Hand-over after my visit to a module packaging house.

They want a reusable, static-dissipative JEDEC matrix tray for a new chip module. It carries the modules face up through test, oven, shipping and board placement. They will take 100,000 trays a year, at no more than 6 dollars each.

- Module: 15 x 17.5 x 2.2 mm, 1.1 g, contacts along all four edges. A lot of 45 must fit in one tray.
- Loading and picking: the nozzle may let go up to 1 mm off centre. The placement machine finds modules by two edge offsets and two fixed pitches, needs each within 0.5 mm, and lifts them straight up.
- Stacking: each tray covers the one below, and nothing may press on the modules. Straps put 100 N on the stack. Modules must stay in place when shaken, even where bow opens an extra 0.76 mm between trays, and when two trays are turned over together to inspect the undersides.
- Heat: 48 hours at 125 °C, in a tray rated for baking at 150 °C; cold transport at -40 °C. At least 40 trips.
- Surface resistance: 1e4 to 1e11 ohms.
- Empty mass: 180 g at most. The lifter has one 10 mm suction cup, at the tray's centre. The standard also asks for a closed area of 28 x 28 mm there.

Fixed by the standard (low-stacking type), in mm: body 315 x 135.9, 7.62 high, 322.6 over the end tabs; shoulder 5.62 up; lip 311.15 x 132.08 and bottom recess 311.66 x 132.59, flanks 7 degrees; tabs 92.1 long, hooked underneath, 12.7 from the orienting side; four finger notches 25.4 x 2.54, at least 2 deep, 34.3 from the ends; one 3 mm corner chamfer; an orienting scallop R4.75, 0.8 deep, at mid-side.

We are plastics moulders. The budget covers one tool, kept simple, and we have no hands for assembly.

## Design

**What 5.62 mm has to hold**

The standard fixes the outside, so my work is inside the frame. The tightest number is the stacking step. Every 5.62 mm of stack must hold a 2.2 mm module, the plastic that carries it, and enough air that nothing presses on it. I measure all heights from the foot of the skirt.

I put the module's seat at 3.3 mm. Its top is then at 5.5, and the face above it belongs to the next tray. If that face is 0.7 above its own skirt foot, it sits at 6.32. The step divides into 2.2 of module, 2.6 of plastic under its rim and 0.82 of air.

**How many pockets, and where**

The lot is 45, so five columns of nine would do. The lip leaves about 129 x 308 mm of deck. Six columns would need a pitch of 21.5 mm or less. With the ribs and module nests I want underneath, the steel between them would be only about 0.5 mm thick. Five columns at 24.8 mm leave 2.2 mm.

Along the tray I take eleven rows at 27.7 mm. Twelve would fit, but an even count puts a row line at the tray's centre, where the suction cup lands. With 5 x 11 there is a pocket at the centre, and the tray holds 55. The grid is centred, so the first pocket lies 18.35 and 19.0 mm from the edges.

**The pocket**

The module is dropped up to 1 mm off and must then be found within 0.5 mm. A sloping mouth takes the first error and a short upright wall the second. The mouth is 1.6 mm larger than the module on each side. It slopes in by 1.4 mm over 0.9 mm of height, about 57 degrees from upright. An edge on the slope alone slides down as long as friction stays below 0.9/1.4 = 0.64; with the opposite edge dragging on the pocket's ledge, the limit is about 0.3. A steeper slope of the same reach would need more height, which I don't have.

The wall below is 1.0 mm high, with 0.2 mm of play a side at its top and 0.18 at the seat. A ledge reaches 1 mm under the module's rim. The middle is an open window of about 12.5 x 15 mm, which saves mass, lets oven gas through and drains rinse water. The ledge does touch the edge contacts, so the lower resistance limit matters as much as the upper one.

Gravity alone holds the module. Snap fingers would hold it when shaken, but the nozzle would have to pull against them.

**Keeping modules in a shaken or inverted stack**

The tray above can act as the lid. Under each pocket I hang a shallow nest, 0.6 mm deep, with 0.3 mm of play a side and a 0.3 mm chamfer at its mouth. Its rim is 0.1 above the skirt foot, so it waits 0.22 mm over the module. A module leaves its own wall only after rising 1.0 mm, and the nest's face stops it at 0.82.

With 0.76 mm of bow the rim is 0.98 mm away, so the nest still takes the module 0.02 mm before the wall lets go. Sideways, the module can be off by its own 0.2 plus 0.255 of play between lip and recess. With the skirt lifted 0.76 mm, its sloping flank gives 0.09 more. That is 0.55, and the mouth accepts 0.6. When a pair is turned over, the modules drop into the nests and lie there located, undersides up.

**Where the strap load goes**

Skirt on shoulder is the main path. The skirt's foot has a flat about 1.0 mm wide and some 780 mm long after the notches, so 100 N gives 100/780 = 0.13 MPa. Even if the strap bore on only 10 mm of the cover's lip a side, on a flat 0.7 mm wide, that would be 100/14 = 7 MPa, against some 50 for PEI in the oven.

The deck is the worry. A plain 2.3 mm plate over a 130 mm span, at 3.2 GPa, would bend roughly 8 mm under 100 N at its middle. It has 0.82 mm before it touches modules. I therefore stand fences 2 mm high on the grid lines, and run ribs under the same lines that stop 0.1 mm above the fences of the tray below. A pressed deck lands there with 0.72 mm still free over the modules. The lowest tray's deck comes to rest on the table by its nest rims, also after 0.1 mm.

The fences are 1.3 mm thick at the root, with 7 degree sides and rounded tips and roots. Long ones of 18.7 mm bridge the rows, and short ones of 7.4 mm stand at mid-side between them. In the gaps I sink grooves 1 mm deep. Over a rib the section would otherwise be 3.5 mm thick; the groove brings it to 2.5, close to the deck's 2.3.

**The centre cells**

I close the floors of the central 3 x 3 cells, 2 mm thick. The flat inside the ledge is about 12.9 x 15.4 mm, enough for a 10 mm cup. At 0.6 bar below the room, that cup holds 78.5 mm² x 0.06 MPa = 4.7 N against 1.4 N of tray. One closed cell would serve this lifter; nine also suit one with several cups.

**Material and tool**

Thermoformed sheet is cheap, but it won't give sharp walls on top and different ones underneath. Milling 55 pockets from plate can't meet 6 dollars. Injection moulding does both faces in one shot. At a minute a shot, 100,000 trays take about 1,700 hours, so one cavity is enough.

Polycarbonate softens near 147 °C, below the 150 °C rating and too close to a 48-hour bake at 125 under strap load. PEEK bears the heat but costs several times as much as PEI, and it crystallises, which adds shrinkage and warp. I choose PEI. Plain PEI insulates, so it must be ordered as a carbon-filled dissipative compound.

To keep the tool simple, everything pulls straight. Tab hooks, notches, recess and nests open downward; pockets and lip gaps open upward. Plain walls have 1 degree of draft, and stacking faces, fences and the outsides of the nests 7. The underside is cored: a solid slab up to the deck would weigh 31.5 x 13.59 x 0.52 cm x 1.27 g/cm³ = 283 g.

Filled from one end, the melt would travel 315/2.3 = 137 wall thicknesses. I fill across the width from four gates on the scalloped side, which makes it just over 60 to the far corners. That side also locates the tray, so the gates are cut flush.

Behind the pin 1 chamfer, lip and recess turn with a radius 1 mm larger. Otherwise the skirt there would thin to about 0.75 mm.

**From press to stack**

Mould, trim the gates, anneal flat under weight, wash, blow dry, then check resistance and flatness. There is nothing to assemble. The customer lowers the modules in from above, stacks the trays with chamfers in line, covers them with an empty one, straps the stack across its width and bakes.

**Check against the brief**

- Lot of 45: met, 55 pockets.
- Release 1 mm off: the mouth catches 1.6 mm; that the module then slides home on the moulded surface is to be tested. If it sticks, a mouth of 1.2 mm raises the friction limit from 0.3 to 0.38, with the wall as drawn.
- Found within 0.5 mm: to be tested. Play takes 0.18, and a shrinkage scatter of 0.1% over 296 mm takes another 0.30. That leaves 0.02, so the tool must be corrected to the measured shrinkage before release.
- Nothing presses on modules: met by layout for seated modules, with 0.72 mm left when the deck lands. One caught on the mouth 1 mm off stands up to 7.0 mm high, above the 6.32 mm face, so all must be seen home before the next tray goes on.
- 100 N: met on the frame. On the deck, to be tested. If one short fence took it all, its tip of 6.4 x 0.28 mm would see about 56 MPa, too much to like in the oven. So the strap presses on the frame: the cover is an empty tray, whose lip stands 0.42 mm above its fences.
- Shaken with 0.76 mm of bow: not assured as drawn. On nominal sizes a level module enters the nest only 0.02 mm before it leaves its wall, and a tilted one may not. Moulding scatter exceeds that, so the wall must be made some 0.2 mm higher, at the mouth's expense, and then tested. With a mouth of 1.2 mm the friction limit stays at about 0.3.
- Turned over as a pair: on nominal sizes every module drops within the mouth of its nest; that it then slides past the chamfer and lies flat is to be tested.
- Bake, cold and 40 trips: to be tested.
- Resistance: to be tested on moulded trays.
- Mass: met, about 140 g at plain PEI's density; the carbon adds perhaps 10 g.
- 10 mm cup at the centre: met.
- Closed 28 x 28 mm: met, as the nine closed cells cover 3 x 24.8 = 74.4 by 3 x 27.7 = 83.1 mm. They are not flat: a cup over 12 mm won't seal, so a lifter with one large cup can't take this tray.
- Standard outline, lip, recess, tabs and notches: met as drawn. The notches run through the skirt and are about 5 mm deep. Moulded sizes are to be tested.
- 6 dollars: not costed. At 150 g it is 40 dollars a kilo for compound, moulding and tool together, and quotes for all three are still needed. PEI instead of PEEK, one straight-pull cavity and no assembly serve it.

Two other weak spots remain. The skirt is only about 0.8 mm thick behind the scallop, just above its rounded foot, and the nine closed pockets hold rinse water until they are blown dry.

design.py (build123d, millimetres) builds the pieces and their assembly, and ends with product, the parts list, where each made piece names the folder of its shop programs. Its other words: bodies: what moves as one, the first standing still; joins: how the copies of a body hold; joints: a tree, each at 0 in the pose drawn; loose: taken away before the rest moves; order: each copy with the way it comes from, and how far; show: about six seconds of the product at work; prop: only held or worked on; carries: the load of its use; yearly: how many are made in a year; spec: the ratings, loads, sizes and flows of such a product.

FILE: design.py
"""Static-dissipative JEDEC matrix tray, low-stacking type, with 5 x 11 chip modules."""
from math import atan2, degrees, radians, tan

from build123d import *


# Frame: JEDEC outline, fits a tray bay
WIDTH, LENGTH, HEIGHT = 135.9, 315, 7.62
SHOULDER = 5.62  # the step of the standard's low-stacking type, under a lip of 2.00; its normal type has 6.35
CORNER_R, EDGE_R = 1.6, 0.3
PIN1, PIN1_CHAMFER = (WIDTH / 2, -LENGTH / 2, 0), 3
SCALLOP_R, SCALLOP_DEPTH = 4.75, 0.8  # for the orienting pin
DRAFT, FLANK = 1, 7  # degrees: plain walls; stacking faces and fences

# JEDEC stacking faces: the lip enters the recess of the tray above
LIP = (132.08, 311.15)
RECESS = (132.59, 311.66)
LIP_TOP, LIP_R, LIP_INSIDE_R = 1, 1.5, 0.5
PIN1_EXTRA_R = 1  # lip and recess turn wider behind the chamfer
VENT_WIDTH, VENT_Y = 5, 75

# JEDEC end tabs and side notches, for grippers and stack fingers
TAB_LENGTH, TAB_REACH, TAB_INSET, TAB_R, TAB_ROOT_R = 92.1, 3.8, 12.7, 2.54, 0.8
TAB_X = WIDTH / 2 - TAB_INSET - TAB_LENGTH / 2  # the far tab is in line with the near one
TAB_THICK, HOOK_HEIGHT, HOOK_WIDTH = 2, 3.5, 2.5  # hook under the tab
BEVEL_WIDTH, BEVEL_ANGLE = 1.3, 30  # the hook's lead-in
FIELD, FIELD_DEPTH, FIELD_MARGIN = (86, 3.7), 0.2, 0.6  # sunk marking field
NOTCH_LENGTH, NOTCH_HEIGHT, NOTCH_INSET = 25.4, 2.54, 34.3
NOTCH_TOP_R, NOTCH_FOOT_R = 1, 1.5

# Chip module
MODULE = (15, 17.5)
MODULE_HEIGHT = 2.2  # its lower part is sunk in the pocket
CONTACTS, CONTACT_PITCH, CONTACT_D, CONTACT_HEIGHT = (16, 20), 0.75, 0.4, 1.1

# Deck and pockets
COLUMNS, ROWS, PITCH_X, PITCH_Y = 5, 11, 24.8, 27.7
DECK, LEAD_IN = 5.2, 1.4
PLAY, WALL_TOP = 0.2, 4.3  # the module's play a side, and the locating wall under the lead-in
SEAT, FLOOR, LEDGE = 3.3, 3, 1  # the ledge carries the module by its rim
WINDOW_INSET, WINDOW_R = 1.2, 1  # from the module's edge
CLOSED_CELLS, FLOOR_THICK = 3, 2  # the central 3 x 3 keep their floors, each for a suction cup of up to 12 mm

# Fences between the pockets, and grooves in line with them
FENCE_THICK, FENCE_HEIGHT, LONG_FENCE, SHORT_FENCE = 1.3, 2, 18.7, 7.4
GROOVE_DEPTH = 1  # a rib runs under each groove

# Underside: a pressed deck lands with its ribs on the fences of the tray below, clear of the modules
UNDERSIDE, ROOT_R = 2.9, 0.5  # cored deck
RIB_THICK, RIB_GAP = 1.8, 0.1  # a rib under each line of fences
RIB_FOOT = DECK + FENCE_HEIGHT + RIB_GAP - SHOULDER

# A nest under each pocket takes a lifted module before it leaves its wall, and locates it when a pair is turned over
NEST_FOOT, CAPTURE, NEST_WALL, NEST_R = 0.1, 0.7, 1.8, 1.5  # rim, capture face and outside
NEST_PLAY, NEST_CHAMFER = 0.3, 0.3

CELLS = GridLocations(PITCH_X, PITCH_Y, COLUMNS, ROWS).locations


def downward(sketch, top, bottom, angle):
    """The sketch laid at the height top and drawn down to bottom, narrowing by angle."""
    with BuildPart() as prism:
        extrude(sketch, top - bottom, taper=angle)
    return prism.part.mirror(Plane.XY.offset(top / 2))


def module_outline(margin, radius=0):
    """The module's outline, grown by margin on each side."""
    with BuildSketch() as outline:
        Rectangle(MODULE[0] + 2 * margin, MODULE[1] + 2 * margin)
        if radius:
            fillet(outline.vertices(), radius)
    return outline.sketch


def stacking_outline(size, radius):
    """A rounded rectangle that turns wider at the pin 1 corner."""
    with BuildSketch() as outline:
        Rectangle(*size)
        fillet(outline.vertices().sort_by_distance(PIN1)[1:], radius)
        fillet(outline.vertices().sort_by_distance(PIN1)[0], radius + PIN1_EXTRA_R)
    return outline.sketch


def frame():
    """The standard blank: body, tabs, lip, recess and notches."""
    tip, hook = LENGTH / 2 + TAB_REACH, SHOULDER - HOOK_HEIGHT
    lip_wall = LIP_TOP + (HEIGHT - SHOULDER) * tan(radians(FLANK))
    with BuildSketch() as body:
        Rectangle(WIDTH, LENGTH)
        chamfer(body.vertices().sort_by_distance(PIN1)[0], PIN1_CHAMFER)
        fillet(body.vertices(), CORNER_R)
    with BuildSketch() as tabs, Locations((TAB_X, 0)):
        Rectangle(TAB_LENGTH + 2 * TAB_R, LENGTH)
        RectangleRounded(TAB_LENGTH, 2 * tip, TAB_R)
        fillet(tabs.vertices().sort_by_distance((TAB_X, 0, 0))[:4], TAB_ROOT_R)
    with BuildSketch() as fields, Locations((TAB_X, 0)):
        with GridLocations(0, 2 * (tip - FIELD_MARGIN) - FIELD[1], 1, 2):
            Rectangle(*FIELD)
    with BuildSketch() as vents:
        with GridLocations(LIP[0], 2 * VENT_Y, 2, 2):
            Rectangle(VENT_WIDTH, VENT_WIDTH)
        with Locations((LIP[0] / 2, 0), (TAB_X, -LIP[1] / 2)):
            Rectangle(VENT_WIDTH, VENT_WIDTH)

    with BuildPart() as blank:
        # End tabs, each with a bevelled hook
        add(downward(tabs.sketch, SHOULDER, hook, DRAFT))
        with BuildSketch(Plane.YZ), Locations((0, hook)):
            Trapezoid(2 * (tip - HOOK_WIDTH), HOOK_HEIGHT - TAB_THICK, 90 - DRAFT, align=(Align.CENTER, Align.MIN))
            for end in (-1, 1):
                Polygon((end * (tip - BEVEL_WIDTH), 0), (end * tip, 0),
                        (end * tip, BEVEL_WIDTH * tan(radians(BEVEL_ANGLE))), align=None)
        extrude(amount=WIDTH / 2, both=True, mode=Mode.SUBTRACT)

        # Body, with the scallop and the marking fields
        add(downward(body.sketch, SHOULDER, 0, DRAFT))
        with Locations((WIDTH / 2 + SCALLOP_R - SCALLOP_DEPTH, 0, SHOULDER / 2)):
            Cone(SCALLOP_R + SHOULDER * tan(radians(DRAFT)), SCALLOP_R, SHOULDER, mode=Mode.SUBTRACT)
        fillet(blank.edges().group_by(Axis.Z)[-1], EDGE_R)
        add(downward(fields.sketch, SHOULDER, SHOULDER - FIELD_DEPTH, FLANK), mode=Mode.SUBTRACT)

        # Stacking lip round the deck, broken by vents
        with BuildSketch(Plane.XY.offset(SHOULDER)):
            add(stacking_outline(LIP, LIP_R))
        extrude(amount=HEIGHT - SHOULDER, taper=FLANK)
        fillet(blank.edges().group_by(Axis.Z)[-1], EDGE_R)
        inside = stacking_outline([side - 2 * lip_wall for side in LIP], LIP_INSIDE_R)
        add(downward(inside, HEIGHT, DECK, FLANK), mode=Mode.SUBTRACT)
        add(downward(vents.sketch, HEIGHT, SHOULDER, FLANK), mode=Mode.SUBTRACT)

        # Bottom recess; the skirt is rounded to spare the dry bag, and notched
        extrude(stacking_outline(RECESS, LIP_R), UNDERSIDE, taper=FLANK, mode=Mode.SUBTRACT)
        fillet(blank.edges().group_by(Axis.Z)[0], EDGE_R)
        with BuildSketch(Plane.YZ) as notches:
            with GridLocations(LENGTH - 2 * NOTCH_INSET - NOTCH_LENGTH, 0, 2, 1):
                Trapezoid(NOTCH_LENGTH, NOTCH_HEIGHT, 90 - DRAFT, align=(Align.CENTER, Align.MIN))
            Rectangle(LENGTH, NOTCH_HEIGHT, align=(Align.CENTER, Align.MAX))
            fillet(notches.vertices().group_by(Axis.Y)[-1], NOTCH_TOP_R)
            fillet(notches.vertices().group_by(Axis.Y)[1].sort_by(Axis.X)[1:-1], NOTCH_FOOT_R)
        extrude(amount=WIDTH, both=True, mode=Mode.SUBTRACT)
    return blank.part


def fence(width, length):
    """A fence standing on z = 0, rounded at its tip and at its root."""
    with BuildPart() as wall:
        Box(PITCH_X, PITCH_Y, DECK, align=(Align.CENTER, Align.CENTER, Align.MAX))
        with BuildSketch():
            Rectangle(width, length)
        extrude(amount=FENCE_HEIGHT, taper=FLANK)
        deck, tip = wall.faces().filter_by(Plane.XY).sort_by(Axis.Z)[1:]
        fillet(deck.inner_wires()[0].edges() + tip.edges(), EDGE_R)
        split(bisect_by=Plane.XY)
    return wall.part


def grooves():
    """The stretches of the grid lines that lie between the fences' roots."""
    across = (PITCH_X - FENCE_THICK - SHORT_FENCE) / 2
    with BuildSketch() as gaps:
        with GridLocations(PITCH_X, PITCH_Y, COLUMNS + 1, ROWS):
            Rectangle(FENCE_THICK, PITCH_Y - LONG_FENCE - 2 * EDGE_R)
        with GridLocations(PITCH_X, PITCH_Y, COLUMNS, ROWS + 1), GridLocations(SHORT_FENCE + across, 0, 2, 1):
            Rectangle(across - 2 * EDGE_R, FENCE_THICK)
    return downward(gaps.sketch, DECK, DECK - GROOVE_DEPTH, FLANK)


def nest():
    """The boss that hangs under a pocket."""
    return downward(module_outline(NEST_WALL, NEST_R), UNDERSIDE, NEST_FOOT, FLANK)


def cell_room(hollow_top):
    """What the mould keeps free in one cell, from above and from below."""
    with BuildPart() as room:
        # Coring between the nest and the ribs
        with BuildSketch(Plane.XY.offset(RIB_FOOT)):
            RectangleRounded(PITCH_X - RIB_THICK, PITCH_Y - RIB_THICK, NEST_R)
        extrude(amount=UNDERSIDE - RIB_FOOT, taper=DRAFT)
        add(nest(), mode=Mode.SUBTRACT)
        fillet(room.edges().group_by(Axis.Z)[-1], ROOT_R)

        # Pocket: lead-in, locating wall, and relief inside the ledge
        add(downward(module_outline(PLAY + LEAD_IN), DECK, WALL_TOP, degrees(atan2(LEAD_IN, DECK - WALL_TOP))))
        add(downward(module_outline(PLAY), WALL_TOP, SEAT, DRAFT))
        add(downward(module_outline(-LEDGE, WINDOW_R), SEAT, FLOOR, FLANK))

        # Nest: chamfer, locating wall, and hollow inside the capture face
        with BuildSketch(Plane.XY.offset(NEST_FOOT)):
            add(module_outline(NEST_PLAY + NEST_CHAMFER))
        extrude(amount=NEST_CHAMFER, taper=45)
        with BuildSketch(Plane.XY.offset(NEST_FOOT + NEST_CHAMFER)):
            add(module_outline(NEST_PLAY))
        extrude(amount=CAPTURE - NEST_FOOT - NEST_CHAMFER, taper=DRAFT)
        with BuildSketch(Plane.XY.offset(CAPTURE)):
            add(module_outline(-WINDOW_INSET, WINDOW_R))
        extrude(amount=hollow_top - CAPTURE, taper=DRAFT)
    return room.part


def make_tray():
    closed = GridLocations(PITCH_X, PITCH_Y, CLOSED_CELLS, CLOSED_CELLS).locations
    windowed = [cell for cell in CELLS if cell not in closed]
    end_fence = (LONG_FENCE + FENCE_THICK) / 2
    with BuildSketch() as ribbed:
        RectangleRounded(COLUMNS * PITCH_X + RIB_THICK, ROWS * PITCH_Y + RIB_THICK, NEST_R)

    # Long fences bridge the rows and are halved at the ends; short ones stand at mid-side
    fences = [
        *GridLocations(PITCH_X, PITCH_Y, COLUMNS + 1, ROWS - 1) * fence(FENCE_THICK, LONG_FENCE),
        *GridLocations(PITCH_X, ROWS * PITCH_Y + FENCE_THICK - end_fence, COLUMNS + 1, 2) * fence(FENCE_THICK, end_fence),
        *GridLocations(PITCH_X, PITCH_Y, COLUMNS, ROWS + 1) * fence(SHORT_FENCE, FENCE_THICK)]

    with BuildPart() as tray:
        add(frame())

        # Stock for the ribs and nests underneath, fences on top
        add(downward(ribbed.sketch, UNDERSIDE, RIB_FOOT, DRAFT))
        fillet(tray.edges().group_by(Axis.Z).group(UNDERSIDE), EDGE_R)
        with Locations(CELLS):
            add(nest())
        with Locations((0, 0, DECK)):
            add(fences)

        # Grooves and cells: windowed, but for the pick-up cells
        add([grooves(), *Locations(windowed) * cell_room(FLOOR), *Locations(closed) * cell_room(FLOOR - FLOOR_THICK)],
            mode=Mode.SUBTRACT)
    return tray.part


def make_module():
    """The payload: a moulded laminate package with contacts along its four edges."""
    with BuildPart() as module:
        with BuildSketch():
            Rectangle(*MODULE)
        extrude(amount=MODULE_HEIGHT)
        with BuildSketch():
            with GridLocations(CONTACT_PITCH, MODULE[1], CONTACTS[0], 2):
                Circle(CONTACT_D / 2)
            with GridLocations(MODULE[0], CONTACT_PITCH, 2, CONTACTS[1]):
                Circle(CONTACT_D / 2)
        extrude(amount=CONTACT_HEIGHT, mode=Mode.SUBTRACT)
    return module.part


if __name__ == "__main__":
    tray, module = make_tray(), make_module()
    assembly = Compound(children=[
        Location((0, 0, 0)) * tray,  # Tray-1
        *[Location((0, 0, SEAT)) * cell * module for cell in CELLS],  # Module
    ])

MODULES = [f"Module-{n + 1}" for n in range(len(CELLS))]
PICK_LIFT = 25

product = {
    "name": "ESD JEDEC matrix tray, 5 x 11 pockets",
    "yearly": 100000,
    "pieces": {
        "Tray": {"folder": "tray", "material": "PEI", "compound": "carbon-filled, static-dissipative, 1e4 to 1e11 ohm",
                 "finish": "black plastic"},
        "Module": {"bought": "chip module 15 x 17.5 x 2.2", "finish": "#8e8e8b plastic", "grams": 1.1, "prop": True},
    },
    "bodies": {"tray": ["Tray-1"], "picked module": MODULES[:1]},
    "joins": [[name, "Tray-1", "rests"] for name in MODULES[1:]],
    # The lift is the stroke of the placement nozzle: the tray has no stop above
    "joints": [{"name": "pick", "type": "slide", "on": "tray", "moves": "picked module", "loose": True,
                "at": [CELLS[0].position.X, CELLS[0].position.Y, SEAT], "axis": [0, 0, 1], "range": [0, PICK_LIFT]}],
    "order": [{"put": ["Tray-1"]}, {"put": MODULES, "from": [0, 0, 1], "travel": PICK_LIFT}],
    "show": [{"move": {"pick": PICK_LIFT}, "seconds": 3}, {"move": {"pick": 0}, "seconds": 3}],
    "carries": [{"on": ["Tray-1"], "newtons": 100}],  # a strapped stack, on the shoulder and the fences
    "spec": {"size": [LENGTH + 2 * TAB_REACH, WIDTH, HEIGHT], "bake_c": 150, "range_c": [-40, 150],
             "grams": 140,  # empty
             "mates": [["Tray-1", "JEDEC tray"]]},
}
